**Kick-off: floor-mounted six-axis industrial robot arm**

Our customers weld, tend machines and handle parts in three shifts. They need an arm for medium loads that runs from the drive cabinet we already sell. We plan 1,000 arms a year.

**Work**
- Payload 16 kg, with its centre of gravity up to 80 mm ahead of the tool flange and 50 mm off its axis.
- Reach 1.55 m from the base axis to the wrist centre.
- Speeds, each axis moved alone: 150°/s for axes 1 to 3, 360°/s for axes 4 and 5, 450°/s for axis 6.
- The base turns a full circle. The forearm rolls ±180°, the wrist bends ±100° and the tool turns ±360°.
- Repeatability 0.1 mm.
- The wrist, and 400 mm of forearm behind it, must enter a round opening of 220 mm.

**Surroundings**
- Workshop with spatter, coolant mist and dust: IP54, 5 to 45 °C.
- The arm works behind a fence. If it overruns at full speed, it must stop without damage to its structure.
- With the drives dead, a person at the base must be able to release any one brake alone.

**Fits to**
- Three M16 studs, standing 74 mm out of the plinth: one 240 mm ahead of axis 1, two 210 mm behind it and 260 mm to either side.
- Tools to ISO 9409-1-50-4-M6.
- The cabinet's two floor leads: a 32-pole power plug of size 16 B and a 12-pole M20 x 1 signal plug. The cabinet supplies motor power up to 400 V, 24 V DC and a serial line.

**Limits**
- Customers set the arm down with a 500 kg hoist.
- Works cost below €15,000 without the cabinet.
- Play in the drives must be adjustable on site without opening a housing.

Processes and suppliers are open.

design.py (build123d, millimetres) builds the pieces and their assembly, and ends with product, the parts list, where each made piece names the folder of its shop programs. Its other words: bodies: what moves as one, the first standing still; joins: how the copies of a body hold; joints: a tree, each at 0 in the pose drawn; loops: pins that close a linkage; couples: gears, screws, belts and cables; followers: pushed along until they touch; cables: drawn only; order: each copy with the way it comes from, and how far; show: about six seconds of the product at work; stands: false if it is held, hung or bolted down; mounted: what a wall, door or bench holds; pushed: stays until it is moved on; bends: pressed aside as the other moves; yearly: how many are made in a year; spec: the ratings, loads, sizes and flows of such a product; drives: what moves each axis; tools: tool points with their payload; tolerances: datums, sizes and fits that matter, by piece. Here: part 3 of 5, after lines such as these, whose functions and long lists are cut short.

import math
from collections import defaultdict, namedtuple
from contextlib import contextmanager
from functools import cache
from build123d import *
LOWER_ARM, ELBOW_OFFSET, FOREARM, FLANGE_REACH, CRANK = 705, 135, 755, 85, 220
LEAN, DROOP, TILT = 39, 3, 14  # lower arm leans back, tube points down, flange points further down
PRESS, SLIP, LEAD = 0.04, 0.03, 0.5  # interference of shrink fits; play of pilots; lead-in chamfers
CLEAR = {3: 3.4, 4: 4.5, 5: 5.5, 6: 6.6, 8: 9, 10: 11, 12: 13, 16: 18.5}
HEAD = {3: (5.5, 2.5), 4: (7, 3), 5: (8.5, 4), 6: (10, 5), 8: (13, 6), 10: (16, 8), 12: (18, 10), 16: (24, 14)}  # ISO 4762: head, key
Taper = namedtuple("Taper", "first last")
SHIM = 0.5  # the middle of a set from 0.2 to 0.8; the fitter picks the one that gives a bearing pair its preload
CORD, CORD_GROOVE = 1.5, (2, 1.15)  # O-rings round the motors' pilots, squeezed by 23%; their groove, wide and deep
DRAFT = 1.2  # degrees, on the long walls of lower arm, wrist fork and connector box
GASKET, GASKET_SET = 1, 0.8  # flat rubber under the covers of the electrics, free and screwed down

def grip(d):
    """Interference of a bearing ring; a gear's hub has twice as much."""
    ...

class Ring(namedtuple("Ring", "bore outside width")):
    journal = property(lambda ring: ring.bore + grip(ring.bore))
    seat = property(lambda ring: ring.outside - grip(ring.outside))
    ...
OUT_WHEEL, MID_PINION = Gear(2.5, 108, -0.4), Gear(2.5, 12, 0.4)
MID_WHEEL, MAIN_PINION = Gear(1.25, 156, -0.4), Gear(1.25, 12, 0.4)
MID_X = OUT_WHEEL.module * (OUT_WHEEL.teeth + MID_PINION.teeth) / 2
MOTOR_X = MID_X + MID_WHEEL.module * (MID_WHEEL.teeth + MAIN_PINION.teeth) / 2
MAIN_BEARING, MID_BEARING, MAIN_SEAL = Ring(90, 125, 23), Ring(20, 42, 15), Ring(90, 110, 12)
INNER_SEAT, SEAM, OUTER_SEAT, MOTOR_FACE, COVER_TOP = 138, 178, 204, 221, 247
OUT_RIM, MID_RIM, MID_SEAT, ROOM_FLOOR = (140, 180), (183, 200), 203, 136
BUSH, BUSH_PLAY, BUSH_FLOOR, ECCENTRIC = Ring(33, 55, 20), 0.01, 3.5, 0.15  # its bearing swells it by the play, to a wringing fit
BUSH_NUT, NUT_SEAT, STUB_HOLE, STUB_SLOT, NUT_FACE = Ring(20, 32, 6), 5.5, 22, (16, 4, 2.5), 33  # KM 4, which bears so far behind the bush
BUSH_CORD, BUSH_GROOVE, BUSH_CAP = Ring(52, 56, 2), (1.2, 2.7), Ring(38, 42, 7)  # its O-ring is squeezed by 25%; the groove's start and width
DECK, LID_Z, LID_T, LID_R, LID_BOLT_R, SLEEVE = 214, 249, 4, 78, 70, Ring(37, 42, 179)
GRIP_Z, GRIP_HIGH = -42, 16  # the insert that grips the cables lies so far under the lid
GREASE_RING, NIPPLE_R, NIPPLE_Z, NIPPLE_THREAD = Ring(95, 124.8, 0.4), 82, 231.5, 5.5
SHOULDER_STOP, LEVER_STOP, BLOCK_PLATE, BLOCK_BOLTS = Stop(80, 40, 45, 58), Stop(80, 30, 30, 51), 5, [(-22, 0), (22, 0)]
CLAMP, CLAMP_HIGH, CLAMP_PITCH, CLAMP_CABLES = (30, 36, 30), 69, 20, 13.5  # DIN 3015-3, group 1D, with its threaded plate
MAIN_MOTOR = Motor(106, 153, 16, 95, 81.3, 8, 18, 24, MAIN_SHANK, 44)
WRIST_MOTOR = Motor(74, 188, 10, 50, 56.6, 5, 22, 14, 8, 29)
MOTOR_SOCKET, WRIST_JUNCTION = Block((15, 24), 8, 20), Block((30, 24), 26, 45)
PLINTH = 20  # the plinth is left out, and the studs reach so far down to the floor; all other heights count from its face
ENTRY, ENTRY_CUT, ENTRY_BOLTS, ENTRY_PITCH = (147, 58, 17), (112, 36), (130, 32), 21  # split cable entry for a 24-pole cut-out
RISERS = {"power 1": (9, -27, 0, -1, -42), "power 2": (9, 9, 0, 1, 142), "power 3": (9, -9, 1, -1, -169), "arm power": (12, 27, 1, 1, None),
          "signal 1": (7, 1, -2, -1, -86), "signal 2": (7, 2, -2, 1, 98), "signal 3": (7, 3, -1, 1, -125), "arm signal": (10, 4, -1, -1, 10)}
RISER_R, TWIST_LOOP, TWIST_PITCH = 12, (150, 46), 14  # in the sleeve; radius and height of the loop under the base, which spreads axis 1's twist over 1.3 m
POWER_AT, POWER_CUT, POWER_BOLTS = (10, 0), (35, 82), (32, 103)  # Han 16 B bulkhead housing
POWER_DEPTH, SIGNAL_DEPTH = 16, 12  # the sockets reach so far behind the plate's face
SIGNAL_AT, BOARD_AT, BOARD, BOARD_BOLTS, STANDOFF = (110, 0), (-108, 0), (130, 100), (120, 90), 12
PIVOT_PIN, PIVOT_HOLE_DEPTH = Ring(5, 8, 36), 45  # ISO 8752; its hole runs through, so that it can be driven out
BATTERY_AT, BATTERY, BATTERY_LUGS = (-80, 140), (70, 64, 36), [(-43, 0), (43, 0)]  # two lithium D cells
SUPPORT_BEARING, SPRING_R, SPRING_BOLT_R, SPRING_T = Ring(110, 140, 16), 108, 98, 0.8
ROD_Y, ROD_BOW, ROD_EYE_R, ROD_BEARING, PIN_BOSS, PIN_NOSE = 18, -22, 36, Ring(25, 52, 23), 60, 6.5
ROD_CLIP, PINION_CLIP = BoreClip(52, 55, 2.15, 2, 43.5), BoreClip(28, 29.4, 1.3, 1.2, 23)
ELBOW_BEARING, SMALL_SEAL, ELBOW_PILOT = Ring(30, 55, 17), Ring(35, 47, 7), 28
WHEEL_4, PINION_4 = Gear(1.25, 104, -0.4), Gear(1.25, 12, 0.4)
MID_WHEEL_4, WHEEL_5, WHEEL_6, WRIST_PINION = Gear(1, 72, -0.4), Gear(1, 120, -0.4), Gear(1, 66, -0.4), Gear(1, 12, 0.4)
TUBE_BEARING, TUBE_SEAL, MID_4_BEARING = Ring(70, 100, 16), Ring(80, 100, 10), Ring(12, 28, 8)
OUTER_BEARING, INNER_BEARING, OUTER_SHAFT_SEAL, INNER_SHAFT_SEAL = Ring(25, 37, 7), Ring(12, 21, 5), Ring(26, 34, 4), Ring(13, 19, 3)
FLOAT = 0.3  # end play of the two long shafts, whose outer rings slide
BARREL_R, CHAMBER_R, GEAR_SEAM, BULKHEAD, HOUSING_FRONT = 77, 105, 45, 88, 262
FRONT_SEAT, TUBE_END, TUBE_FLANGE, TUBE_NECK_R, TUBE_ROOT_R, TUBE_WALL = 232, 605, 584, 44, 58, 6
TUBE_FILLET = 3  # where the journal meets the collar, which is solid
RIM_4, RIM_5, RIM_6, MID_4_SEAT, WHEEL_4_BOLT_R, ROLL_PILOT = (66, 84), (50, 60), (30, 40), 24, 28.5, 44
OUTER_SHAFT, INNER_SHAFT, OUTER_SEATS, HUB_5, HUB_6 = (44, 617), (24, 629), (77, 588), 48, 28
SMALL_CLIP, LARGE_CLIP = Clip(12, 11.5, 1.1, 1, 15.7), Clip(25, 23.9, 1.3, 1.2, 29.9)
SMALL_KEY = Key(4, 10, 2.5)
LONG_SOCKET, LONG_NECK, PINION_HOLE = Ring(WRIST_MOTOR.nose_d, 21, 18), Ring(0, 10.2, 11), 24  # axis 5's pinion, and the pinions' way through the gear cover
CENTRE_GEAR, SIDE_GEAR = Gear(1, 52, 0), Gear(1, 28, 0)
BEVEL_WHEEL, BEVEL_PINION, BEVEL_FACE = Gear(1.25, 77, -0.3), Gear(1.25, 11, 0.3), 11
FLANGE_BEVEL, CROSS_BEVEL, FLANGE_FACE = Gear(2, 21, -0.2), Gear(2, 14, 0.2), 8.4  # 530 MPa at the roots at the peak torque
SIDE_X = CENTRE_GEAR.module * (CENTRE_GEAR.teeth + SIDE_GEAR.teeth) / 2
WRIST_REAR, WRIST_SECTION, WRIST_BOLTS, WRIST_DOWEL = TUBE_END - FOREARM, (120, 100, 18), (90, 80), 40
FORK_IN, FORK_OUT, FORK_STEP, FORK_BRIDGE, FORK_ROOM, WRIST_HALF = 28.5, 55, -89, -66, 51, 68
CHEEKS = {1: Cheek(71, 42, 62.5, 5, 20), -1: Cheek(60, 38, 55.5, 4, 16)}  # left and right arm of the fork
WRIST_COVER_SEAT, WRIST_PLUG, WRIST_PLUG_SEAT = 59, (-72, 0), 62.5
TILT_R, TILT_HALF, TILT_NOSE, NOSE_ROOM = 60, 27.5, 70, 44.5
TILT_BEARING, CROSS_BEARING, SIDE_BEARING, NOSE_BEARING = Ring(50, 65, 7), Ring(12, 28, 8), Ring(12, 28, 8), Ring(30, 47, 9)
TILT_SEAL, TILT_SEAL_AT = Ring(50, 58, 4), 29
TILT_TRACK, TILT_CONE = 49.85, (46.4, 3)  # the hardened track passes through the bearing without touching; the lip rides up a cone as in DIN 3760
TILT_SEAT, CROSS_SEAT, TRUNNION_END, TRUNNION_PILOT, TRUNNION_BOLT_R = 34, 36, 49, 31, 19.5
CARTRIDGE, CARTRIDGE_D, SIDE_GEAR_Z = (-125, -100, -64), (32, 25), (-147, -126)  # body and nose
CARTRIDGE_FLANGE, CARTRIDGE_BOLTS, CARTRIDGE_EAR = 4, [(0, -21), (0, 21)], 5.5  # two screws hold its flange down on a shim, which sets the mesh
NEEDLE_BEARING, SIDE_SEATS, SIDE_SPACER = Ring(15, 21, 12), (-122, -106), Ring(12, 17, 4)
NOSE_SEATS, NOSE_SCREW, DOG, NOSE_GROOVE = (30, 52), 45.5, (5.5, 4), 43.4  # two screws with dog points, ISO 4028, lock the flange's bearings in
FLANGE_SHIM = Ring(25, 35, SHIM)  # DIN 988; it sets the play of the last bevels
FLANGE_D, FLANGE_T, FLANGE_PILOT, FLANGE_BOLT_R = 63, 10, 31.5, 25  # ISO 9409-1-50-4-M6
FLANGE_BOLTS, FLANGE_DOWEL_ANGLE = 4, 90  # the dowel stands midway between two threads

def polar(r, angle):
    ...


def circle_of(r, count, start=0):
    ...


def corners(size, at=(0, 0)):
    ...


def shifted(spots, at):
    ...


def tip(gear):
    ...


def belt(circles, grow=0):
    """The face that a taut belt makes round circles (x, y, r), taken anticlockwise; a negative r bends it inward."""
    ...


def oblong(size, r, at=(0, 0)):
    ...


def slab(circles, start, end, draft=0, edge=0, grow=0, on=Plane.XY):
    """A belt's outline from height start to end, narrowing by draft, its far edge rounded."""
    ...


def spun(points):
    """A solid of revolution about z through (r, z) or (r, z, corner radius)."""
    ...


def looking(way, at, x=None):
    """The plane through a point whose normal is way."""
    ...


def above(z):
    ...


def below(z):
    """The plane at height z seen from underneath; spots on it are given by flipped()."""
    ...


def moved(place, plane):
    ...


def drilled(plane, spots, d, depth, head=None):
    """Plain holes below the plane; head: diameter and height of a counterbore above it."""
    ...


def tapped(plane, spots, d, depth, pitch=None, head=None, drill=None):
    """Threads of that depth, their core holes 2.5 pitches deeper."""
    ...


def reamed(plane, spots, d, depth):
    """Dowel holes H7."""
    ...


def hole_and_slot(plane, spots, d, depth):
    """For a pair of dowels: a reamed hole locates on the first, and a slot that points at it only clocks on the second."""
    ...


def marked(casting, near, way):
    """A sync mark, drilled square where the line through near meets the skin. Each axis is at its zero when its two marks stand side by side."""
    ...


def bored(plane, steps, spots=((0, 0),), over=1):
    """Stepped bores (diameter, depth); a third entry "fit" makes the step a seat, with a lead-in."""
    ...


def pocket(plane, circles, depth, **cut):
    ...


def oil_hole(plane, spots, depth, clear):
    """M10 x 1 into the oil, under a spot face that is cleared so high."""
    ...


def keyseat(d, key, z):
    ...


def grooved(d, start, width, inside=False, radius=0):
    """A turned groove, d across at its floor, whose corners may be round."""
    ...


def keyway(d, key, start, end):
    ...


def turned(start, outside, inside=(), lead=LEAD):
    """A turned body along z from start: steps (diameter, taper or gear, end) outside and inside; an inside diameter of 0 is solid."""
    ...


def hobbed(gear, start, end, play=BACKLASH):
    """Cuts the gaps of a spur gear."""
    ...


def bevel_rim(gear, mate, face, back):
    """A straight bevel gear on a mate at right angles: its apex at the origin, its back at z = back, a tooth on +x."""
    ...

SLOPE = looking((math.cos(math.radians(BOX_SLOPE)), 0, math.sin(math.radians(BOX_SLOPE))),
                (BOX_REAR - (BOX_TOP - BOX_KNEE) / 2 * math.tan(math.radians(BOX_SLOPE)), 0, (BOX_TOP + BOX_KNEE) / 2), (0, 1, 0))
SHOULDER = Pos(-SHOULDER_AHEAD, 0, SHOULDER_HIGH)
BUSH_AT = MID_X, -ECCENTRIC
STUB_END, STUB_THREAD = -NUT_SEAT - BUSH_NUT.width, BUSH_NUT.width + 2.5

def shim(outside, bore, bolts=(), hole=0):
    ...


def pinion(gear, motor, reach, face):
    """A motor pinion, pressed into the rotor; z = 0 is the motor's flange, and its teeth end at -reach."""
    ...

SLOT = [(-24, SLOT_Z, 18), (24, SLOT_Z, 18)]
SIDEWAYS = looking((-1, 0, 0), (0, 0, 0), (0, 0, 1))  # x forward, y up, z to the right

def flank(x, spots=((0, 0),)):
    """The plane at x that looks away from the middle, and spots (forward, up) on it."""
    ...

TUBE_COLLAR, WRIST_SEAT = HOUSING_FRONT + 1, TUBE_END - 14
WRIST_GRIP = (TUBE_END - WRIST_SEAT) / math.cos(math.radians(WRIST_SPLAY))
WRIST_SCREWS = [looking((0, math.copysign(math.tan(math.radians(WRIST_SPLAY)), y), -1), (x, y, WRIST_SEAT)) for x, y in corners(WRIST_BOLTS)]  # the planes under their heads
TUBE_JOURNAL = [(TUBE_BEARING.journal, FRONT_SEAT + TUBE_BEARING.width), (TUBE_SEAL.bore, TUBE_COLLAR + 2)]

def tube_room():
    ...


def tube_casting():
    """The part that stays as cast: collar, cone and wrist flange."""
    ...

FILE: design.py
def make_tube():
    with BuildPart() as tube:
        turned(BULKHEAD, TUBE_JOURNAL, lead=1)
        add(tube_casting())
        root = tube.edges().filter_by(GeomType.CIRCLE).filter_by(lambda e: abs(e.radius - TUBE_SEAL.bore / 2) < 0.001).sort_by(Axis.Z)[-1]
        fillet(root, TUBE_FILLET)
        add(tube_room(), mode=Mode.SUBTRACT)
        bored(below(BULKHEAD), [(ROLL_PILOT, 6, "fit")])
        tapped(below(BULKHEAD), circle_of(WHEEL_4_BOLT_R, 6), 6, 14)
        seat = TUBE_END - OUTER_SEATS[1] + FLOAT
        bored(above(TUBE_END), [(OUTER_BEARING.free_seat, seat, "fit"), (OUTER_SHAFT_SEAL.outside, seat + OUTER_SHAFT_SEAL.width + 0.5, "fit"), (31, 32)])
        for screw in WRIST_SCREWS:
            drilled(screw.offset(-WRIST_GRIP).reverse(), [(0, 0)], CLEAR[8], WRIST_GRIP + 2)
            side = math.copysign(WRIST_SECTION[0] / 2, screw.origin.X) - screw.origin.X
            pocket(looking((side, 0, 0), screw.origin + Vector(side, 0, 0), screw.z_dir), oblong((18, 30), 4.5, (9, 0)), 23)  # the head's seat
        marked(tube_casting(), (-BARREL_R, 0, TUBE_COLLAR + 4), (1, 0, 0))
        reamed(above(TUBE_END), [(0, WRIST_DOWEL), (0, -WRIST_DOWEL)], 6, 9)
    return tube.part


# ---------------------------------------------------------------- gears and shafts of the upper arm
def make_roll_wheel():
    seat = OUTER_SEATS[0]
    with BuildPart() as wheel:
        turned(RIM_4[0], [(WHEEL_4, RIM_4[1]), (78, BULKHEAD), (ROLL_PILOT - SLIP, BULKHEAD + 4)], [(OUTER_BEARING.free_seat, seat), (OUTER_SHAFT_SEAL.outside, seat + OUTER_SHAFT_SEAL.width + 0.5), (31, BULKHEAD + 4)])
        drilled(below(RIM_4[0] + 7), circle_of(WHEEL_4_BOLT_R, 6), CLEAR[6], BULKHEAD - RIM_4[0] - 6, (11, 8))
        hobbed(WHEEL_4, *RIM_4)
    return wheel.part


ROLL_KEY_Z = RIM_6[0] + 4
ROLL_TIP = MID_4_BEARING.bore - 0.01  # g5: it slides into the bearing in the housing's blind seat, and retaining compound keeps the ring from creeping


def make_roll_shaft():
    d, w = MID_4_BEARING.journal, MID_4_BEARING.width
    with BuildPart() as shaft:
        turned(MID_4_SEAT - w, [(d, RIM_6[1] + 2), (12.8, RIM_4[0] - 1), (PINION_4, RIM_4[1] + 1), (16, BULKHEAD), (ROLL_TIP, BULKHEAD + w)], lead=0.3)
        keyseat(d, SMALL_KEY, ROLL_KEY_Z)
        hobbed(PINION_4, RIM_4[0] - 1, BULKHEAD)
    return shaft.part


def keyed_wheel(gear, rim, start, outside, bearing, key):
    """It is shrunk and keyed onto the journal of that bearing."""
    with BuildPart() as wheel:
        turned(start, outside, [(bearing.hub, outside[-1][1])], 0.3)
        keyway(bearing.bore, key, start, outside[-1][1])
        hobbed(gear, *rim)
    return wheel.part


def make_roll_intermediate_wheel():
    return keyed_wheel(MID_WHEEL_4, RIM_6, MID_4_SEAT, [(17, MID_4_SEAT + 2), (24, RIM_6[0]), (MID_WHEEL_4, RIM_6[1]), (24, RIM_6[1] + 2)], MID_4_BEARING, SMALL_KEY)


def make_tilt_drive_wheel():
    seat = OUTER_SEATS[0] - OUTER_BEARING.width
    return keyed_wheel(WHEEL_5, RIM_5, HUB_5, [(40, RIM_5[0]), (WHEEL_5, RIM_5[1]), (36, seat - 1), (28, seat)], OUTER_BEARING, SMALL_KEY)


def make_turn_drive_wheel():
    return keyed_wheel(WHEEL_6, RIM_6, HUB_6, [(24, RIM_6[0]), (WHEEL_6, RIM_6[1]), (22, OUTER_SHAFT[0] - 1)], INNER_BEARING, SMALL_KEY)


def make_short_pinion():
    return pinion(WRIST_PINION, WRIST_MOTOR, RIM_6[1] + 1, 12)


def make_long_pinion():
    """Its teeth stand far from the motor, so it is shrunk over the rotor's whole nose. The neck, where the hob runs out, has 70 MPa of bending at the peak torque."""
    start, neck, nose = -RIM_5[1] - 1, 1 - RIM_5[0], WRIST_MOTOR.nose
    with BuildPart() as part:
        turned(start, [(WRIST_PINION, neck + LONG_NECK.width + 1), (Taper(tip(WRIST_PINION), LONG_SOCKET.outside), -nose - 4), (LONG_SOCKET.outside, LONG_SOCKET.width - nose)],
               [(0, -nose), (LONG_SOCKET.bore - 2 * grip(LONG_SOCKET.bore), LONG_SOCKET.width - nose)], 0.3)
        grooved(LONG_NECK.outside, neck, LONG_NECK.width, radius=2)
        hobbed(WRIST_PINION, start, neck + 2)
    return part.part


OUTER_KEYS, INNER_KEYS = (HUB_5 + 13, OUTER_SHAFT[1] - 16), (HUB_6 + 7.5, INNER_SHAFT[1] - 6)
CENTRE_RIMS = (OUTER_SHAFT[1] - 8, OUTER_SHAFT[1]), (INNER_SHAFT[1] - 9, INNER_SHAFT[1] - 1)


def make_outer_shaft():
    (start, end), d, w = OUTER_SHAFT, OUTER_BEARING.journal, INNER_BEARING.width
    track, seat, seal, deep = OUTER_SHAFT_SEAL.bore, INNER_BEARING.free_seat, INNER_SHAFT_SEAL.outside, INNER_SHAFT_SEAL.width + 0.5
    with BuildPart() as shaft:
        turned(start, [(d, OUTER_SEATS[0]), (track, OUTER_SEATS[0] + 7), (28, OUTER_SEATS[1] - 7), (track, OUTER_SEATS[1]), (d, end)],
               [(seat, start + w), (seal, start + w + deep), (16, end - w - FLOAT - deep), (seal, end - w - FLOAT), (seat, end)], 0.3)
        grooved(LARGE_CLIP.groove, HUB_5 - LARGE_CLIP.width, LARGE_CLIP.width)
        for z in OUTER_KEYS:
            keyseat(d, SMALL_KEY, z)
    return shaft.part


def make_inner_shaft():
    (start, end), d, w = INNER_SHAFT, INNER_BEARING.journal, INNER_BEARING.width
    rear, front, track = OUTER_SHAFT[0] + w, OUTER_SHAFT[1] - w, INNER_SHAFT_SEAL.bore
    with BuildPart() as shaft:
        turned(start, [(d, rear), (track, rear + 6), (14, front - 6), (track, front), (d, end)], lead=0.3)
        grooved(SMALL_CLIP.groove, HUB_6 - SMALL_CLIP.width, SMALL_CLIP.width)
        for z in INNER_KEYS:
            keyseat(d, SMALL_KEY, z)
    return shaft.part


def make_outer_centre_gear():
    return keyed_wheel(CENTRE_GEAR, CENTRE_RIMS[0], OUTER_SEATS[1] + OUTER_BEARING.width + 0.5, [(34, CENTRE_RIMS[0][0]), (CENTRE_GEAR, OUTER_SHAFT[1])], OUTER_BEARING, SMALL_KEY)


def make_inner_centre_gear():
    return keyed_wheel(CENTRE_GEAR, CENTRE_RIMS[1], OUTER_SHAFT[1] + 0.5, [(22, CENTRE_RIMS[1][0]), (CENTRE_GEAR, CENTRE_RIMS[1][1]), (22, INNER_SHAFT[1])], INNER_BEARING, SMALL_KEY)


SIDE_GEAR_HALF = (SIDE_GEAR_Z[1] - SIDE_GEAR_Z[0]) / 2


def make_side_gear():
    """Its teeth lie at one end, so that it meets one centre gear or, turned round, the other."""
    h = SIDE_GEAR_HALF
    return keyed_wheel(SIDE_GEAR, (h - 9, h - 1), -h, [(21, h - 9), (SIDE_GEAR, h - 1), (21, h)], SIDE_BEARING, SMALL_KEY)


# ---------------------------------------------------------------- wrist
FORK_PLUG, FORK_PAD, FORK_THREADS = (-128, 24), 63, [(-112, -20), (-112, 11)]
CARTRIDGE_SEAT = CARTRIDGE[0] + CARTRIDGE_FLANGE + SHIM


def cheek_outline(side):
    r, tail, *_ = CHEEKS[side]
    return [(0, 0, r), (FORK_STEP + 13, tail, 12), (FORK_STEP + 13, -tail, 12)]


def cheek_bolts(side):
    cheek = CHEEKS[side]
    return [polar(cheek.bolt_r, s * a) for a in (22.5, 67.5, 116) for s in (1, -1)] + [(FORK_STEP + 14, s * cheek.tail) for s in (1, -1)]


@cache
def wrist_fork_casting():
    wide, high, corner = WRIST_SECTION
    y = high / 2 - corner
    x = wide / 2 - corner - y * math.tan(math.radians(DRAFT))  # its flanks fall away from the middle by the draft
    with BuildPart() as casting:
        add(slab([circle for s in (1, -1) for circle in ((s * x, -s * y, corner), (s * (wide / 2 - 30), 0, 30), (s * x, s * y, corner))], WRIST_REAR, FORK_STEP, 0, 2))
        add(slab(oblong((2 * FORK_OUT - 4, high - 2), 8), FORK_STEP - 2, FORK_BRIDGE, 0, 6))
        add(slab(oblong((2 * FORK_OUT, high - 2), 8), FORK_STEP - 2, FORK_STEP + 6))
        for side in (1, -1):
            add(slab(cheek_outline(-side), side * FORK_OUT, side * FORK_IN, 0, 5, on=SIDEWAYS))
            add(slab([(side * (SIDE_X - 1.5), 0, 15)], FORK_BRIDGE - 8, CARTRIDGE[2] + 3.5, 0, 1))  # round the cartridge's nose
            add(slab([(*spot, 9) for spot in FORK_THREADS], side * (wide / 2 - 3), side * FORK_PAD, 10, grow=1, on=SIDEWAYS))
            room = slab([(0, 0, FORK_ROOM)], side * (FORK_OUT + 1), side * (FORK_IN + 4.2), 0, 2, on=SIDEWAYS)
            add(room.cut(slab([(0, 0, 37.5)], 0, side * (TILT_SEAT + TILT_BEARING.width), on=SIDEWAYS)), mode=Mode.SUBTRACT)
        add(slab(oblong((40, 46), 16), WRIST_REAR - 1, FORK_BRIDGE - 10, 2, 6), mode=Mode.SUBTRACT)  # cored
    return casting.part


def make_wrist_fork():
    rear = below(WRIST_REAR)
    with BuildPart() as fork:
        add(wrist_fork_casting())
        (_, low), (_, high) = CARTRIDGE_BOLTS
        pocket(rear, [circle for s in (1, -1) for circle in ((s * SIDE_X, s * low, 8.5), (s * SIDE_X, 0, 17), (s * SIDE_X, s * high, 8.5), (0, 0, 30))], CARTRIDGE_SEAT - WRIST_REAR)
        body, nose = (end + 1 - CARTRIDGE_SEAT for end in CARTRIDGE[1:])
        bored(below(CARTRIDGE_SEAT), [(CARTRIDGE_D[0], body, "fit"), (CARTRIDGE_D[1], nose, "fit"), (17.5, -36 - CARTRIDGE_SEAT)], [(SIDE_X, 0), (-SIDE_X, 0)])
        tapped(below(CARTRIDGE_SEAT), [spot for s in (1, -1) for spot in shifted(CARTRIDGE_BOLTS, (s * SIDE_X, 0))], 4, 13)
        for screw in WRIST_SCREWS:
            tapped(moved(Pos(0, 0, -FOREARM), screw.offset(-WRIST_GRIP)), [(0, 0)], 8, 18)
        hole_and_slot(rear, [(0, WRIST_DOWEL), (0, -WRIST_DOWEL)], 6, 9)
        for side in (1, -1):
            bored(flank(side * (TILT_SEAT + TILT_BEARING.width))[0], [(TILT_BEARING.alloy_seat, TILT_BEARING.width + SHIM, "fit"), (TILT_SEAL.outside, 14, "fit")])
            tapped(*flank(side * FORK_OUT, cheek_bolts(side)), CHEEKS[side].bolt, 10)
            tapped(*flank(side * FORK_PAD, FORK_THREADS), 5, 6)  # for the user's equipment
        tapped(*flank(WRIST_SECTION[0] / 2 - 2, [FORK_PLUG]), 10, 14, 1, (18, 3))
        marked(wrist_fork_casting(), (-FORK_IN - 8, -TILT_R, 0), (0, 1, 0))
    return fork.part


@cache
def wrist_cover_casting(side):
    """x forward, y up; z is the distance from the wrist's middle."""
    r = CHEEKS[side].r
    with BuildPart() as casting:
        add(slab(cheek_outline(side), FORK_OUT, WRIST_HALF - 4.5, 12, 5))
        add(spun([(0, FORK_OUT + 4), (r - 3, FORK_OUT + 4), (33, WRIST_HALF, 20), (0, WRIST_HALF)]))
        add(spun([(0, FORK_OUT - 1), (FORK_ROOM - 3, FORK_OUT - 1), (30, WRIST_HALF - 5, 10), (0, WRIST_HALF - 5)]), mode=Mode.SUBTRACT)
        add(slab([(-30, 0, 7), (*WRIST_PLUG, 7)], FORK_OUT - 1, FORK_OUT + 1.5, 10), mode=Mode.SUBTRACT)  # oil way
        add(slab([(0, 0, 13)], WRIST_HALF + 1, WRIST_HALF - 1, 30), mode=Mode.SUBTRACT)
    return casting.part


def wrist_cover(side):
    cheek = CHEEKS[side]
    with BuildPart() as cover:
        add(wrist_cover_casting(side))
        drilled(above(WRIST_COVER_SEAT), cheek_bolts(side), CLEAR[cheek.bolt], 5, (cheek.scallop, 10))
        oil_hole(above(WRIST_PLUG_SEAT), [WRIST_PLUG], 10, 6)
    return cover.part


def make_left_wrist_cover():
    return wrist_cover(1)


def make_right_wrist_cover():
    return wrist_cover(-1)


@cache
def tilt_housing_casting():
    with BuildPart() as casting:
        for side in (1, -1):
            add(slab([(0, 0, TILT_R)], 0, side * TILT_HALF, 3, 5, on=SIDEWAYS))
        add(slab([(0, 0, TILT_HALF - 0.3)], 40, TILT_NOSE, 0))
    return casting.part


def make_tilt_housing():
    with BuildPart() as housing:
        add(tilt_housing_casting())
        bored(above(TILT_NOSE), [(NOSE_BEARING.seat, TILT_NOSE - NOSE_SEATS[0], "fit"), (NOSE_ROOM, TILT_NOSE - 6)])
        for side in (1, -1):
            bored(flank(side * TILT_HALF)[0], [(TRUNNION_PILOT, TILT_HALF + 1, "fit")])
            tapped(*flank(side * TILT_HALF, circle_of(TRUNNION_BOLT_R, 6, 30)), 5, 9)
        for side in (1, -1):
            tapped(looking((0, side, 0), (0, side * 35, NOSE_SCREW)), [(0, 0)], 8, 15, head=(10, 20))
        marked(tilt_housing_casting(), (8 - TILT_HALF, -TILT_R, 0), (0, 1, 0))
        marked(tilt_housing_casting(), (0, -TILT_HALF, TILT_NOSE - 4), (0, 1, 0))
    return housing.part


def make_trunnion():
    """z is the distance from the wrist's middle."""
    with BuildPart() as trunnion:
        turned(TILT_HALF - 4, [(TRUNNION_PILOT - SLIP, TILT_HALF), (Taper(TILT_CONE[0], TILT_TRACK), TILT_HALF + TILT_CONE[1]), (TILT_TRACK, TILT_SEAT - SHIM),
                               (TILT_BEARING.journal, TILT_SEAT + TILT_BEARING.width), (54.5, TRUNNION_END)],
               [(CROSS_BEARING.seat, CROSS_SEAT + CROSS_BEARING.width + SHIM), (24, TRUNNION_END)], 0.3)
        drilled(above(TRUNNION_END - 5.5), circle_of(TRUNNION_BOLT_R, 6), CLEAR[5], 17, (9, 6))
    return trunnion.part


def make_tilt_shim():
    """The two also set the tilt bevels' play."""
    return shim(TILT_BEARING.outside, TILT_SEAL.outside + 0.5)


CARTRIDGE_OUTLINE = [circle for spot in CARTRIDGE_BOLTS for circle in ((*spot, CARTRIDGE_EAR), (0, 0, CARTRIDGE_D[0] / 2 + 0.5))]


def make_pinion_cartridge():
    """A needle bearing in its nose lies close behind the teeth; two ball bearings hold the tail."""
    start, step, end = CARTRIDGE
    with BuildPart() as cartridge:
        turned(start, [(2 * (CARTRIDGE_BOLTS[1][1] + CARTRIDGE_EAR) + 1, start + CARTRIDGE_FLANGE), (CARTRIDGE_D[0] - SLIP, step), (CARTRIDGE_D[1] - SLIP, end)],
               [(SIDE_BEARING.free_seat, SIDE_SEATS[1]), (24, step - 3), (18, end - NEEDLE_BEARING.width), (NEEDLE_BEARING.seat, end)], 0.3)
        grooved(PINION_CLIP.groove, SIDE_SEATS[0] - PINION_CLIP.width, PINION_CLIP.width, True)
        add(slab(CARTRIDGE_OUTLINE, start, end), mode=Mode.INTERSECT)
        drilled(below(start), CARTRIDGE_BOLTS, CLEAR[4], CARTRIDGE_FLANGE + 1)
    return cartridge.part


def make_cartridge_shim():
    """It is open toward the fork's flank."""
    with BuildPart() as shim:
        with BuildSketch():
            add(belt([*[(*spot, CARTRIDGE_EAR) for spot in CARTRIDGE_BOLTS], (-6, 0, CARTRIDGE_D[0] / 2)]))
            Circle(CARTRIDGE_D[0] / 2 + 0.3, mode=Mode.SUBTRACT)
            with Locations(CARTRIDGE_BOLTS):
                Circle(CLEAR[4] / 2, mode=Mode.SUBTRACT)
        extrude(amount=SHIM)
    return shim.part


def make_nose_spacer():
    with BuildPart() as spacer:  # it lies between the outer rings, and the two dog points stand in its groove
        turned(NOSE_SEATS[0] + NOSE_BEARING.width, [(NOSE_BEARING.seat - SLIP, NOSE_SEATS[1])], [(39, NOSE_SEATS[1])], 0.3)
        grooved(NOSE_GROOVE, NOSE_SCREW - DOG[0] / 2 - 0.05, DOG[0] + 0.1)
    return spacer.part


def make_flange_spacer():
    """It lies between the inner rings, and is ground to the length that gives the pair its preload."""
    with BuildPart() as spacer:
        turned(NOSE_SEATS[0] + NOSE_BEARING.width, [(35, NOSE_SEATS[1])], [(NOSE_BEARING.bore + 0.1, NOSE_SEATS[1])], 0.3)
    return spacer.part


FLANGE_STUB, FLANGE_STUB_D, FLANGE_KEY_Z = 17, 14, 23.5


def make_tool_flange():
    top = FLANGE_REACH
    with BuildPart() as flange:
        turned(FLANGE_STUB, [(FLANGE_STUB_D + grip(FLANGE_STUB_D), NOSE_SEATS[0] + 0.5), (NOSE_BEARING.journal, NOSE_SEATS[1] + NOSE_BEARING.width), (SMALL_SEAL.bore, top - FLANGE_T), (FLANGE_D, top)],
               [(0, top - 6), (FLANGE_PILOT, top)])
        tapped(above(top), circle_of(FLANGE_BOLT_R, FLANGE_BOLTS, FLANGE_DOWEL_ANGLE - 180 / FLANGE_BOLTS), 6, FLANGE_T + 2)
        reamed(above(top), [polar(FLANGE_BOLT_R, FLANGE_DOWEL_ANGLE)], 6, FLANGE_T + 1)
        tapped(below(FLANGE_STUB), [(0, 0)], 6, 14)
        keyseat(FLANGE_STUB_D, SMALL_KEY, FLANGE_KEY_Z)
        marked(flange.part, (0, -FLANGE_D / 2, top - FLANGE_T / 2), (0, 1, 0))
    return flange.part


# ---------------------------------------------------------------- bought parts
def make_screw(d, length):
    head, key = HEAD[d]
    with BuildPart() as screw:
        add(spun([(0, -length), (d / 2 - 0.6, -length), (d / 2, 0.6 - length), (d / 2, 0), (head / 2, 0), (head / 2, 0.9 * d), (0.45 * head, d), (0, d)]))
        with BuildSketch(above(d)):
            RegularPolygon(key / 2, 6, major_radius=False)
        extrude(amount=-0.55 * d, mode=Mode.SUBTRACT)
    return screw.part


def make_nut(d, flats, high):
    with BuildPart() as nut:
        with BuildSketch():
            RegularPolygon(flats / 2, 6, major_radius=False)
        extrude(amount=high)
        add(spun([(d / 2, 0), (flats / 2, 0), (0.6 * flats, 0.058 * flats), (0.6 * flats, high - 0.058 * flats), (flats / 2, high), (d / 2, high)]), mode=Mode.INTERSECT)
    return nut.part


def make_dog_screw():
    with BuildPart() as screw:  # ISO 4028 M8 x 12
        add(spun([(0, -12), (DOG[0] / 2, -12), (DOG[0] / 2, DOG[1] - 12), (4, DOG[1] - 11), (4, 0), (0, 0)]))
        with BuildSketch():
            RegularPolygon(2, 6, major_radius=False)
        extrude(amount=-4, mode=Mode.SUBTRACT)
    return screw.part


def make_block(stop):
    """Its screws lie in wells, on the steel plate."""
    with BuildPart() as block:
        add(slab(oblong(stop[:2], 5), 0, stop.high, 0, 2))
        add([slab([(*spot, d / 2)], start, stop.high + 1) for spot in BLOCK_BOLTS for d, start in ((CLEAR[6], -1), (HEAD[6][0] + 1, BLOCK_PLATE))], mode=Mode.SUBTRACT)
    return block.part


def make_oil_plug():
    with BuildPart() as plug:  # DIN 908 M10 x 1, with its sealing ring of 1
        add(spun([(0, -7), (5, -7), (5, 0), (7, 0), (7, 4), (0, 4)]))
        with BuildSketch(above(4)):
            RegularPolygon(2.5, 6, major_radius=False)
        extrude(amount=-5, mode=Mode.SUBTRACT)
    return plug.part


def make_dowel(d, length):
    return spun([(0, 0), (0.4 * d, 0), (d / 2, d / 10), (d / 2, length - d / 10), (0.4 * d, length), (0, length)])


def make_spring_pin():
    """Free, it measures 8.5 across; it is drawn 0.1 larger than the hole that squeezes it."""
    r, length = PIVOT_PIN.outside / 2 + 0.05, PIVOT_PIN.width
    with BuildPart() as pin:
        add(spun([(PIVOT_PIN.bore / 2, 0), (r - 0.4, 0), (r, 2), (r, length - 2), (r - 0.4, length), (PIVOT_PIN.bore / 2, length)]))
        with Locations((0, r, length / 2)):
            Box(0.8, r, length, mode=Mode.SUBTRACT)
    return pin.part


def make_o_ring(bore, cord=CORD):
    return Solid.make_torus((bore + cord) / 2, cord / 2)


def make_bush_nut():
    bore, outside, high = BUSH_NUT
    with BuildPart() as nut:
        add(spun([(bore / 2, 0), (outside / 2 - 3, 0), (outside / 2, 1.7), (outside / 2, high), (bore / 2, high)]))
        with PolarLocations(outside / 2, 4):
            Box(4, 4, 20, mode=Mode.SUBTRACT)
    return nut.part


def make_bush_cap():
    """z = 0 is its open side."""
    bore, outside, high = BUSH_CAP
    return spun([(0, high - 1), (bore / 2, high - 1), (bore / 2, 0), (outside / 2 - 0.5, 0), (outside / 2, 1), (outside / 2, high, 0.5), (0, high)])


def make_grease_ring():
    """The bearing's cup clamps its rim at z = 0, and its inner edge runs on the cone's face."""
    r, big, t = GREASE_RING.bore / 2, GREASE_RING.outside / 2, GREASE_RING.width
    return spun([(r, 0), (r + 1, -2.4), (big - 8, -2.4), (big - 6.5, -t), (big, -t), (big, 0), (big - 6.7, 0), (big - 8.2, t - 2.4), (r + 1.3, t - 2.4), (r + t, 0)])


def make_grease_nipple():
    with BuildPart() as nipple:  # DIN 71412 A M6 x 1
        add(spun([(0, -NIPPLE_THREAD), (3, -NIPPLE_THREAD), (3, 3), (2.4, 4), (2.4, 5.5), (3.25, 7.5, 2), (2, 10), (0, 10)]))
        with BuildSketch():
            RegularPolygon(3.5, 6, major_radius=False)
        extrude(amount=3)
    return nipple.part


def make_washer(bore, outside, thick):
    return spun([(bore / 2, 0), (outside / 2, 0), (outside / 2, thick), (bore / 2, thick)])


def make_key(key):
    """It lies along z, its back at x = 0."""
    run = (key.length - key.width) / 2
    return slab([(-run, 0, key.width / 2), (run, 0, key.width / 2)], 0, key.width, on=looking((1, 0, 0), (0, 0, 0), (0, 0, 1)))


def race(ring):
    return ring.bore / 2 + 0.16 * (ring.outside - ring.bore)


def make_inner_ring(ring):
    return make_washer(ring.bore, 2 * race(ring), ring.width)


def make_outer_ring(ring):
    """With its cage and rolling elements."""
    r, w, inside = ring.outside / 2, ring.width, race(ring) + 0.05
    return spun([(inside, 0), (r - 0.3, 0), (r, 0.3), (r, w - 0.3), (r - 0.3, w), (inside, w)])


def make_needle_bearing():
    return make_washer(NEEDLE_BEARING.bore + 0.03, *NEEDLE_BEARING[1:])


def make_seal(ring, track=None):
    """Its open side, at the top, looks at the oil; its lip closes on a relieved track."""
    r, big, w = ring.bore / 2, ring.outside / 2, ring.width
    s = min(1, (big - r) / 6, w / 7)
    wall, heel, lip = 1.8 * s, r + s, r + 2.2 * s
    return spun([(heel, 0), (big, 0), (big, w), (big - wall, w), (big - wall, wall), (lip, wall), (lip, w - s), (heel, w - s), ((track or ring.bore) / 2, w - 2.5 * s), (heel, 2.5 * s)])

def make_lock_nut():
    with BuildPart() as nut:  # GUK 6, M30 x 1.5; its nylon ring locks it, and a socket with four lugs turns it from the end
        add(spun([(15, 0), (18.5, 0), (22, 2), (22, 7.7), (19, 7.7), (19, 10.7, 1), (15, 10.7)]))
        with PolarLocations(22, 4):
            Box(4, 5, 20, mode=Mode.SUBTRACT)
    return nut.part


def motor_sizes(motor):
    """Radius of the bore and of the shaft, and the heights where the brake begins and ends."""
    return 0.3 * motor.side, motor.nose_d / 2, motor.length - 46, motor.length - 14


def make_motor(motor):
    """Housing with stator and bearings; z = 0 is its flange, and its shaft points to -z."""
    side, (bore, shaft, brake, shield) = motor.side, motor_sizes(motor)
    bolts, relief = corners((motor.bolt_square,) * 2), HEAD[motor.bolt][0] / 2 + 2
    with BuildPart() as housing:
        add(slab(oblong((side, side), side / 4), 0, motor.length, 0, 2))
        add(slab(oblong((side, side), side / 10), 0, motor.flange))
        add([slab([(x, y, relief), (2 * x, 2 * y, 2.6 * relief)], motor.flange, motor.length + 1) for x, y in bolts], mode=Mode.SUBTRACT)
        add([slab([(x, y, CLEAR[motor.bolt] / 2)], -1, motor.flange + 1) for x, y in bolts], mode=Mode.SUBTRACT)
        add([Rot(0, 0, a) * slab(oblong((3, 0.36 * side), 1, (side / 2, 0)), motor.flange + 8, motor.length - 16) for a in (0, 90, 180, 270)], mode=Mode.SUBTRACT)
        add(slab([(0, 0, motor.pilot / 2)], 0, -3))
        add(spun([(0, -4), (shaft + 0.05, -4), (shaft + 0.05, 20), (bore, 20), (bore, shield), (shaft + 0.05, shield), (shaft + 0.05, motor.length + 1), (0, motor.length + 1)]), mode=Mode.SUBTRACT)
        add([slab([(x, y, 2.5)], motor.length + 1, motor.length - 13) for x, y in circle_of(motor.rear_r, 4)], mode=Mode.SUBTRACT)
    return housing.part


def make_rotor(motor):
    bore, shaft, brake, shield = motor_sizes(motor)
    seat, deep = motor.shank / 2 - grip(motor.shank), 2.5 * motor.shank - motor.nose + 2
    return spun([(seat, -motor.nose), (shaft, -motor.nose), (shaft, 20.1), (shaft + 4, 20.1), (shaft + 4, 24), (bore - 0.6, 24), (bore - 0.6, brake - 10), (shaft, brake - 10), (shaft, brake - 4),
                 (bore - 4, brake - 4), (bore - 4, brake - 0.1), (shaft, brake - 0.1), (shaft, motor.length + 17), (0, motor.length + 17), (0, deep), (seat, deep)])


def make_brake(motor):
    bore, shaft, brake, shield = motor_sizes(motor)
    return spun([(shaft + 1, brake), (bore, brake), (bore, shield), (shaft + 1, shield)])


def make_resolver(motor):
    r, top = (motor.rear_r - 14 if motor is MAIN_MOTOR else motor.rear_r - 8), motor.length + 22
    with BuildPart() as resolver:
        add(spun([(motor.nose_d / 2 + 0.3, motor.length), (r, motor.length), (r, top), (0, top), (0, top - 4), (motor.nose_d / 2 + 0.3, top - 4)]))
        add(slab(oblong((26, 14), 2), top, top + 6))
    return resolver.part


def make_socket_block(block):
    """Keyed sockets on a post, for one screw."""
    with BuildPart() as socket:
        add(slab([(0, 0, 6)], 0, block.low))
        add(slab(oblong(block.size, 3), block.low, block.high))
        add(slab([(0, 0, CLEAR[4] / 2)], -1, block.high + 1), mode=Mode.SUBTRACT)
    return socket.part


def make_motor_socket():
    """With the harness's plug latched into its end, toward -y."""
    (wide, long), low, high = MOTOR_SOCKET
    with BuildPart() as socket:
        add(make_socket_block(MOTOR_SOCKET))
        add(slab(oblong((wide - 2, long + 2), 2, (0, 1 - long)), low + 0.5, high - 0.5))
        add(slab(oblong((5, 14), 1, (0, -long / 2 - 3)), high - 1, high + 2))
    return socket.part


def make_battery():
    with BuildPart() as pack:
        add(slab(oblong(BATTERY[:2], 5), 0, BATTERY[2], 0, 3))
        add(slab([(*lug, 7) for lug in BATTERY_LUGS], 0, 3))
        add([slab([(*lug, CLEAR[5] / 2)], -1, 4) for lug in BATTERY_LUGS], mode=Mode.SUBTRACT)
    return pack.part


def riser_spot(name):
    angle = RISERS[name][4]
    return (0, 0) if angle is None else polar(RISER_R, angle)


def make_cable_grip():
    """A slit rubber insert; the sleeve squeezes it onto the eight cables, so that they twist only below it."""
    with BuildPart() as insert:
        add(slab([(0, 0, SLEEVE.bore / 2 + 0.3)], 0, GRIP_HIGH))
        add([slab([(*riser_spot(name), d / 2 + 0.1)], -1, GRIP_HIGH + 1) for name, (d, *_) in RISERS.items()], mode=Mode.SUBTRACT)
    return insert.part


def make_circlip(clip):
    with BuildPart() as ring:
        with BuildSketch():
            Circle(clip.outside / 2)
            Circle(clip.groove / 2, mode=Mode.SUBTRACT)
            with Locations((-clip.groove / 2, 0)):
                Rectangle(clip.groove / 2, 2, mode=Mode.SUBTRACT)
        extrude(amount=clip.thick)
    return ring.part


def make_bore_clip(clip):
    with BuildPart() as ring:
        with BuildSketch():
            Circle(clip.groove / 2)
            Circle(clip.inside / 2, mode=Mode.SUBTRACT)
            with Locations((clip.bore / 2, 0)):
                Rectangle(clip.bore / 2, 0.2 * clip.bore, mode=Mode.SUBTRACT)
        extrude(amount=clip.thick)
    return ring.part


def make_gland(d, cable, neck):
    """Its thread points to -z."""
    with BuildPart() as gland:
        add(spun([(0, -neck), (d / 2, -neck), (d / 2, 0), (d / 2 + 1, 0), (d / 2 + 1, 18, 4), (0, 18)]))
        with BuildSketch():
            RegularPolygon(d / 2 + 2, 6, major_radius=False)
        extrude(amount=6)
        Cylinder(cable / 2 + 0.4, 60, mode=Mode.SUBTRACT)
    return gland.part


def make_power_socket():
    with BuildPart() as socket:
        add(slab(oblong((43, 113), 4), 0, 4))
        add(slab(oblong((43, 93), 4), 4, 29, 0, 1))
        add(slab(oblong((35, 83), 3), 12, 30), mode=Mode.SUBTRACT)
        add(slab(oblong((32, 78), 2), 0, -POWER_DEPTH))
        add([slab([(x, y, 1.6)], 12, 24) for x in (-10.5, -3.5, 3.5, 10.5) for y in range(-28, 29, 8)])
        add([slab([(x, y, CLEAR[4] / 2)], -1, 6) for x, y in corners(POWER_BOLTS)], mode=Mode.SUBTRACT)
    return socket.part


def make_cable_entry():
    """Two halves whose rubber inserts grip and seal the eight cables."""
    with BuildPart() as entry:
        add(slab(oblong(ENTRY[:2], 6), 0, ENTRY[2], 0, 1.5))
        add([slab([(x, y, CLEAR[5] / 2)], -1, 20) for x, y in corners(ENTRY_BOLTS)], mode=Mode.SUBTRACT)
        add([slab([(lane * ENTRY_PITCH, -row * ENTRY_PITCH / 2, d / 2 + 0.4)], -1, 20) for d, _, lane, row, _ in RISERS.values()], mode=Mode.SUBTRACT)
    return entry.part


def make_twin_clamp():
    with BuildPart() as clamp:
        add(slab(oblong(CLAMP[:2], 2), 0, CLAMP[2]))
        add([slab([(0, 0, d / 2)], -1, end) for d, end in ((CLEAR[6], CLAMP[2] - 8), (6, CLAMP[2] + 1))], mode=Mode.SUBTRACT)
        add([slab([(s * CLAMP_PITCH / 2, CLAMP_CABLES, RISERS[name][0] / 2 + 0.2)], -20, 20, on=Plane.YZ) for s, name in ((1, "arm power"), (-1, "arm signal"))], mode=Mode.SUBTRACT)
    return clamp.part


def make_slot_grommet():
    """It lines the slot where the arm's cables leave; z = 0 is the arm's middle."""
    with BuildPart() as grommet:
        add(slab(SLOT, 27, 37, grow=0.2))
        add(slab(SLOT, 36.5, 39, 0, 1, grow=4))
        add(slab(SLOT, 26, 40, grow=-3), mode=Mode.SUBTRACT)
    return grommet.part


def make_earth_lug():
    with BuildPart() as lug:
        add(slab([(0, 0, 5), (13, 0, 2.6)], 0, 1))
        add(slab([(0, 2.6, 2.6)], 8, 16, on=Plane.YZ))
        add(slab([(0, 0, 2.65)], -1, 2), mode=Mode.SUBTRACT)
    return lug.part


def make_signal_socket():
    with BuildPart() as socket:
        add(spun([(0, -SIGNAL_DEPTH), (10, -SIGNAL_DEPTH), (10, 0), (14, 0), (14, 4), (11.5, 4), (11.5, 20), (9, 20), (9, 8), (0, 8)]))
        add([slab([(x, y, 0.8)], 8, 16) for x, y in circle_of(5.5, 9) + circle_of(2, 3)])
    return socket.part


def make_push_button():
    return spun([(0, -16), (4.3, -16), (4.3, -6), (5, -6), (5, 0), (6.5, 0), (6.5, 2), (3, 2), (3, 6, 1), (0, 6)])


def make_standoff():
    with BuildPart() as post:
        with BuildSketch():
            RegularPolygon(2.75, 6, major_radius=False)
        extrude(amount=STANDOFF)
        add(slab([(0, 0, 1.5)], 0, -3))
        add(slab([(0, 0, 1.5)], STANDOFF + 1, STANDOFF - 8), mode=Mode.SUBTRACT)
    return post.part


# Lapped bevel sets from a gear house; the apex of each lies at its origin.
WHEEL_WEB = (TRUNNION_END - SIDE_X, TRUNNION_END - SIDE_X + 4)
WHEEL_PLAY = 1  # the turn wheel runs so far clear of the trunnion's end
CROSS_END, CROSS_KEY, CROSS_CLIP = 59, 49.5, 55.5


@cache
def bevel_wheel():
    with BuildPart() as wheel:
        add(bevel_rim(BEVEL_WHEEL, BEVEL_PINION, BEVEL_FACE, WHEEL_WEB[1]))
        add(slab([(0, 0, 35)], 0, WHEEL_WEB[0]), mode=Mode.SUBTRACT)
    return wheel.part


def make_tilt_bevel_wheel():
    with BuildPart() as wheel:
        add(bevel_wheel())
        add(slab([(0, 0, 11.98)], WHEEL_WEB[0], WHEEL_WEB[0] - 3))
        add([slab([(x, y, CLEAR[5] / 2)], 0, 20) for x, y in circle_of(TRUNNION_BOLT_R, 6)], mode=Mode.SUBTRACT)
    return wheel.part


def bore_and_keyway(d, start, end):
    add(slab([(0, 0, d / 2)], start, end), mode=Mode.SUBTRACT)
    keyway(d, SMALL_KEY, start, end)


def make_turn_bevel_wheel():
    seat = CROSS_SEAT + CROSS_BEARING.width - SIDE_X
    with BuildPart() as wheel:
        add(bevel_wheel())
        add(slab([(0, 0, 35)], WHEEL_WEB[1], WHEEL_WEB[1] + WHEEL_PLAY, 45))
        add(slab([(0, 0, 29)], 0, WHEEL_WEB[0] + WHEEL_PLAY), mode=Mode.SUBTRACT)
        add(spun([(0, seat), (8.4, seat), (10.5, seat + WHEEL_PLAY + 1), (10.5, CROSS_CLIP - SIDE_X), (0, CROSS_CLIP - SIDE_X)]))
        bore_and_keyway(CROSS_BEARING.hub, 0, 20)
    return wheel.part


def make_bevel_pinion_shaft():
    """z points rearward."""
    step, rear, d, track = -SIDE_SEATS[1], -SIDE_GEAR_Z[0], SIDE_BEARING.journal, NEEDLE_BEARING.bore
    with BuildPart() as shaft:
        add(bevel_rim(BEVEL_PINION, BEVEL_WHEEL, BEVEL_FACE, 50.5))
        add(spun([(0, 50), (5.5, 50), (5.5, 52, 3), (track / 2, 57), (track / 2, step), (d / 2, step), (d / 2, rear - 0.5), (d / 2 - 0.5, rear), (0, rear)]))
        keyseat(d, SMALL_KEY, -sum(SIDE_GEAR_Z) / 2)
    return shaft.part


def make_cross_bevel():
    """It is cut on the cross shaft, and its tips are turned off to pass the tilt housing's bore; z points left."""
    d, end, back = CROSS_BEARING.journal, -CROSS_SEAT - CROSS_BEARING.width, CROSS_BEVEL.module * FLANGE_BEVEL.teeth / 2 + 3
    with BuildPart() as shaft:
        add(OVER * bevel_rim(CROSS_BEVEL, FLANGE_BEVEL, FLANGE_FACE, back))
        add(slab([(0, 0, TRUNNION_PILOT / 2 - 0.5)], 0, -back - 1), mode=Mode.INTERSECT)
        add(spun([(0, end), (d / 2 - 0.3, end), (d / 2, end + 0.3), (d / 2, -CROSS_SEAT), (8, -CROSS_SEAT), (10.5, 2 - CROSS_SEAT), (10.5, 1 - back), (7, 1 - back),
                  (7, CROSS_SEAT), (d / 2, CROSS_SEAT), (d / 2, CROSS_END - 0.3), (d / 2 - 0.3, CROSS_END), (0, CROSS_END)]))
        grooved(SMALL_CLIP.groove, CROSS_CLIP, SMALL_CLIP.width)
        keyseat(d, SMALL_KEY, CROSS_KEY)
    return shaft.part


def make_flange_bevel():
    with BuildPart() as gear:
        add(bevel_rim(FLANGE_BEVEL, CROSS_BEVEL, FLANGE_FACE, 20))
        add(slab([(0, 0, 17)], 19, NOSE_SEATS[0] - SHIM))
        add(slab([(0, 0, FLANGE_SHIM.bore / 2 - 0.05)], 19, NOSE_SEATS[0]))
        add(slab([(0, 0, 10)], 0, FLANGE_STUB - 0.5), mode=Mode.SUBTRACT)
        bore_and_keyway(FLANGE_STUB_D - grip(FLANGE_STUB_D), 0, 40)
    return gear.part


# ---------------------------------------------------------------- the links in the pose as drawn
ARM = SHOULDER * Rot(0, LEAN, 0)
CRANK_AT = SHOULDER * Rot(0, -DROOP, 0)
ELBOW = Pos((ARM * Pos(0, 0, LOWER_ARM)).position) * Rot(0, -DROOP, 0)
ROD = Pos((CRANK_AT * Pos(CRANK, ROD_Y, 0)).position) * Rot(0, LEAN, 0)
UPPER = ELBOW * looking((-1, 0, 0), (0, 0, ELBOW_OFFSET), (0, -1, 0)).location
REAR = UPPER * Pos(0, 0, -WRIST_MOTOR.length)
WRIST = UPPER * Pos(0, 0, FOREARM)
TILTED = WRIST * Rot(TILT, 0, 0)
OVER = Rot(180, 0, 0)
PANEL_AT = SLOPE.location * Pos(0, 0, GASKET_SET)

# ---------------------------------------------------------------- the assembly plan: each copy's place and body, its joins and its step
PLACES, BODIES, JOINS, JOINTS, LOOPS, COUPLES, STEPS = defaultdict(list), defaultdict(list), [], [], [], [], [[]]
BOUGHT = {}
WASHERS = {"Washer M5": Ring(5.3, 15, 1.2), "Washer M6": Ring(6.4, 18, 1.6), "Washer M8": Ring(8.4, 24, 2)}  # DIN 9021
FLOOR_WASHER, SMALL_SHIM = Ring(17, 40, 6), Ring(20, 27.8, SHIM)  # DIN 7349, DIN 988


def lift(z):
    return Pos(0, 0, z)


def way(place, direction=(0, 0, 1)):
    return [round(v, 6) for v in (place * Pos(direction)).position - place.position]


def point(place, at=(0, 0, 0)):
    return [round(v, 3) for v in (lift(PLINTH) * place * Pos(at)).position]


def copy_of(piece, place, body):
    PLACES[piece].append(place)
    BODIES[body].append(name := f"{piece}-{len(PLACES[piece])}")
    return name


def step(names, direction, travel):
    STEPS[-1].append({"put": names, "from": direction, "travel": travel} if direction else {"put": names})


def put(piece, place, body, comes=(0, 0, 1), travel=60, pressed=()):
    """One copy, which comes from that direction of its own."""
    name = copy_of(piece, place, body)
    step([name], comes and way(place, comes), travel)
    press(name, *pressed)
    return name


def by_path(frame, *moves):
    """The piece just put comes by straight moves, given in that frame from its place outward."""
    STEPS[-1][-1] = {"put": STEPS[-1][-1]["put"], "path": [way(frame, move) for move in moves]}


def put_many(piece, plane, spots, body, travel, pressed=()):
    names = [copy_of(piece, plane * Pos(x, y), body) for x, y in spots]
    step(names, way(plane), travel)
    for name in names:
        press(name, *pressed)
    return names


def press(name, *others):
    JOINS.extend([name, other, "press"] for other in others)


@contextmanager
def group(name, direction, travel):
    STEPS.append([])
    yield
    steps = STEPS.pop()
    steps[0] = {"put": steps[0]["put"]}
    STEPS[-1].append({"group": name, "steps": steps})
    step(["@" + name], direction, travel)


def screws(d, length, plane, spots, body, painted=True):
    piece = f"{'Screw' if painted else 'Bright screw'} M{d}x{length}"
    BOUGHT[piece] = {"bought": f"ISO4762 M{d}x{length}", "finish": ORANGE if painted else "zinc steel"}
    return put_many(piece, plane, spots, body, length + 30)


def dowels(d, length, plane, spots, body, into):
    BOUGHT[piece := f"Dowel {d}x{length}"] = {"bought": f"ISO2338 {d}x{length}"}
    return put_many(piece, plane * lift(-length / 2), spots, body, length, [into])


def oil_plugs(plane, spots, body):
    return put_many("Oil plug", plane, spots, body, 20)


def key_in(shaft, place, d, key, z, body, then=None):
    """then: the way out along the shaft, where a bore lies round the key."""
    BOUGHT[piece := f"Key {key.width}x{key.length}"] = {"bought": f"parallel key DIN 6885 A {key.width}x{key.width}x{key.length}", "material": "steel", "finish": "steel"}
    put(piece, place * Pos(d / 2 - key.depth, 0, z), body, (1, 0, 0), 10, [shaft])
    if then:
        by_path(place, (key.depth + 0.1, 0, 0), (0, 0, then))


def circlip(clip, place, body):
    BOUGHT[piece := f"Circlip {clip.shaft}"] = {"bought": f"circlip DIN 471 {clip.shaft} x {clip.thick}", "material": "spring steel", "finish": "blackened steel", "flexible": True}
    put(piece, place, body, travel=8)


def bore_clip(clip, place, body, comes=(0, 0, 1)):
    BOUGHT[piece := f"Bore circlip {clip.bore}"] = {"bought": f"circlip DIN 472 {clip.bore} x {clip.thick}", "material": "spring steel", "finish": "blackened steel", "flexible": True}
    put(piece, place, body, comes, 8)


def spacer(piece, ring, washer, plane, spots, body):
    """A steel bush and a wide washer, so that a screw holds rubber and still clamps through metal; gives the plane of its head."""
    put_many(piece, plane, spots, body, 15)
    put_many(washer, plane * lift(ring.width), spots, body, 10)
    return plane * lift(ring.width + WASHERS[washer].width)


def twin_clamp(place, wall, body, *path):
    """Its screw comes from behind the wall."""
    put("Twin clamp", place, body)
    by_path(*path)
    screws(6, 5 * math.ceil((wall + CLAMP[2]) / 5), place * lift(-wall) * OVER, [(0, 0)], body, False)


def stop_block(piece, place, body):
    put(piece, place, body, travel=15)
    screws(6, 16, place * lift(BLOCK_PLATE), BLOCK_BOLTS, body, False)


def socket_block(piece, block, place, body):
    put(piece, place, body, travel=30)
    screws(4, block.high + 5, place * lift(block.high), [(0, 0)], body, False)


BEARINGS = {"Main": (MAIN_BEARING, "taper roller bearing 32918", 830), "Intermediate": (MID_BEARING, "taper roller bearing 32004 X", 98), "Support": (SUPPORT_BEARING, "ball bearing 61822-2RS", 500),
            "Rod": (ROD_BEARING, "sealed spherical roller bearing BS2-2205-2RS", 230), "Elbow": (ELBOW_BEARING, "taper roller bearing 32006 X", 170), "Tube": (TUBE_BEARING, "angular contact bearing 71914", 340),
            "Small": (MID_4_BEARING, "ball bearing 6001 C3", 22), "Outer shaft": (OUTER_BEARING, "ball bearing 61805 C3", 22), "Inner shaft": (INNER_BEARING, "ball bearing 61801 C3", 6),
            "Tilt": (TILT_BEARING, "angular contact bearing 71810", 52), "Pinion": (SIDE_BEARING, "ball bearing 6001", 22), "Flange": (NOSE_BEARING, "angular contact bearing 71906", 48)}


def bearing_ring(kind, part, place, body, fit):
    (ring, name, grams), share = BEARINGS[kind], {"inner": 0.4, "outer": 0.6}[part]
    BOUGHT[piece := f"{kind} bearing {part} ring"] = {"bought": f"{name}, {ring.bore} x {ring.outside} x {ring.width}", "material": "steel", "finish": "steel", "grams": round(grams * share, 1)}
    copy = copy_of(piece, place, body)
    press(copy, *[fit] * bool(fit))
    return copy


def bearing(kind, place, inner_body, outer_body, direction, travel=60, shaft=None, seat=None):
    """Both rings go in one step; gives the inner and the outer ring's copy."""
    rings = [bearing_ring(kind, "inner", place, inner_body, shaft), bearing_ring(kind, "outer", place, outer_body, seat)]
    step(rings, direction, travel)
    return rings


def cup_in(seat, kind, place, direction):
    """The cup of a taper bearing is pressed by itself into a gear case."""
    step([bearing_ring(kind, "outer", place, "frame", seat)], direction, 80)


def cone_on(shaft, kind, place, body, direction):
    """Its cone is pressed on at the bench, while the shaft's other end stands on the anvil."""
    step([bearing_ring(kind, "inner", place, body, shaft)], direction, 60)


def hinge(name, on, moves, place, direction=(0, 0, 1), **more):
    JOINTS.append({"name": name, "type": "hinge", "on": on, "moves": moves, "at": point(place), "axis": way(place, direction), **more})


def others_still(axis):
    """The wrist's drives run through each other: while one axis moves, the controller holds the other two."""
    return {f"axis {k}": 0 for k in (4, 5, 6) if k != axis}


def meshing(place, gear, mate_place, mate, contact=None):
    """Turns a gear about its own z until a gap faces the mate's tooth; gives its place, and its turns for one of the mate."""
    seen = lambda frame, p: (frame.inverse() * Pos(p)).position
    bearing_of = lambda frame, p: math.degrees(math.atan2(seen(frame, p).Y, seen(frame, p).X))
    theirs, ours = bearing_of(mate_place, contact or place.position), bearing_of(place, contact or mate_place.position)
    run = lambda frame, angle: Vector(way(frame * Rot(0, 0, angle), (0, 1, 0)))
    sense = math.copysign(1, run(place, ours).dot(run(mate_place, theirs)))
    turn = (ours + sense * (0.5 - theirs * mate.teeth / 360) * 360 / gear.teeth) % (360 / gear.teeth)
    return place * Rot(0, 0, turn), sense * mate.teeth / gear.teeth


def geared(body, on, place, drive, ratio, between, z=0):
    """A body that turns on its own hinge and follows a joint through two gears."""
    hinge(body, on, body, place * lift(z))
    COUPLES.append({"follows": body, "drive": drive, "ratio": ratio, "between": between})


def keyed(wheel, on, shaft, place, d, z):
    """A wheel whose mate stands on an earlier link than its shaft does: it turns by both joints."""
    hinge(wheel, on, wheel, place * lift(z))
    LOOPS.append({"between": [shaft, wheel], "type": "slot", "at": point(place, (d / 2, 0, z)), "axis": way(place), "along": way(place, (1, 0, 0))})


def servo(size, place, rotor_place, pinion_piece, body, rotor_body):
    """A motor, with its pinion and O-ring, is screwed to its seat."""
    motor = MAIN_MOTOR if size == "Main" else WRIST_MOTOR
    with group(rotor_body + " unit", way(place), 90):
        parts = [copy_of(f"{size} {part}", at, owner) for part, at, owner in (("motor", place, body), ("rotor", rotor_place, rotor_body), ("brake", place, body), ("resolver", place, body))]
        step(parts, None, 0)
        gear = put(pinion_piece, rotor_place, rotor_body, (0, 0, -1), 50, [parts[1]])
        BOUGHT[ring := f"{size} O-ring"] = {"bought": f"ORING {motor.pilot}x{CORD}"}
        put(ring, place * lift(-CORD / 2), body, (0, 0, -1), 70)
    screws(motor.bolt, 25 if size == "Main" else 20, place * lift(motor.flange), corners((motor.bolt_square,) * 2), body)
    return parts[0], parts[1], gear


ORANGE = "#d9541a paint"
MOTORS = {}


def train_places(train, wheel_place):
    shaft, ratio = meshing(train * Pos(MID_X, 0), MID_PINION, wheel_place, OUT_WHEEL)
    rotor, first = meshing(train * Pos(MOTOR_X, 0, MOTOR_FACE), MAIN_PINION, shaft, MID_WHEEL)
    return shaft, ratio, rotor, first


def mid_bearing_at(train, outer):
    return train * Pos(MID_X, 0, MID_SEAT if outer else INNER_SEAT - MID_BEARING.width)


def intermediate(axis, train, place):
    """The shaft with its wheel and cones. Their rollers don't pass the output wheel's teeth, so it comes into mesh from the side, and the two go into the case together."""
    body = f"intermediate {axis}"
    with group(body + " unit", way(train, (1, 0, 0)), 130):
        shaft = put("Intermediate shaft", place, body)
        wheel = put("Intermediate wheel", place, body, pressed=[shaft])
        for outer in (axis == 1, axis != 1):  # the frame's side first
            cone_on(shaft, "Intermediate", mid_bearing_at(train, outer), body, way(train, (0, 0, 1 if outer else -1)))
    return shaft, wheel


def bushed(axis, train, outer):
    """Shim, eccentric bush and the bearing's cup go into a case from inside, and the nut from outside."""
    back, greased = train * Pos(*BUSH_AT, MID_SEAT + BUSH.width if outer else INNER_SEAT - BUSH.width) * Rot(0, 180 * outer, 0), outer and axis == 1
    if outer:  # it is picked by depth gauge, before the case is shut
        put("Intermediate shim", back * lift(-SHIM), "frame", travel=30)
    with group(f"{'outer' if outer else 'inner'} bush {axis}", way(back), 70):
        bush = put("Greased bush" if greased else "Eccentric bush", back, "frame")
        put("Bush O-ring", back * lift(BUSH_GROOVE[0] + BUSH_GROOVE[1] / 2), "frame", (0, 0, -1), 20)
    put("Bush nut", back * lift(-NUT_SEAT) * OVER, "frame", travel=15)
    if greased:
        put("Grease nipple", back * lift(STUB_END) * OVER, "frame", travel=15)
    cup_in(bush, "Intermediate", mid_bearing_at(train, outer), way(back))
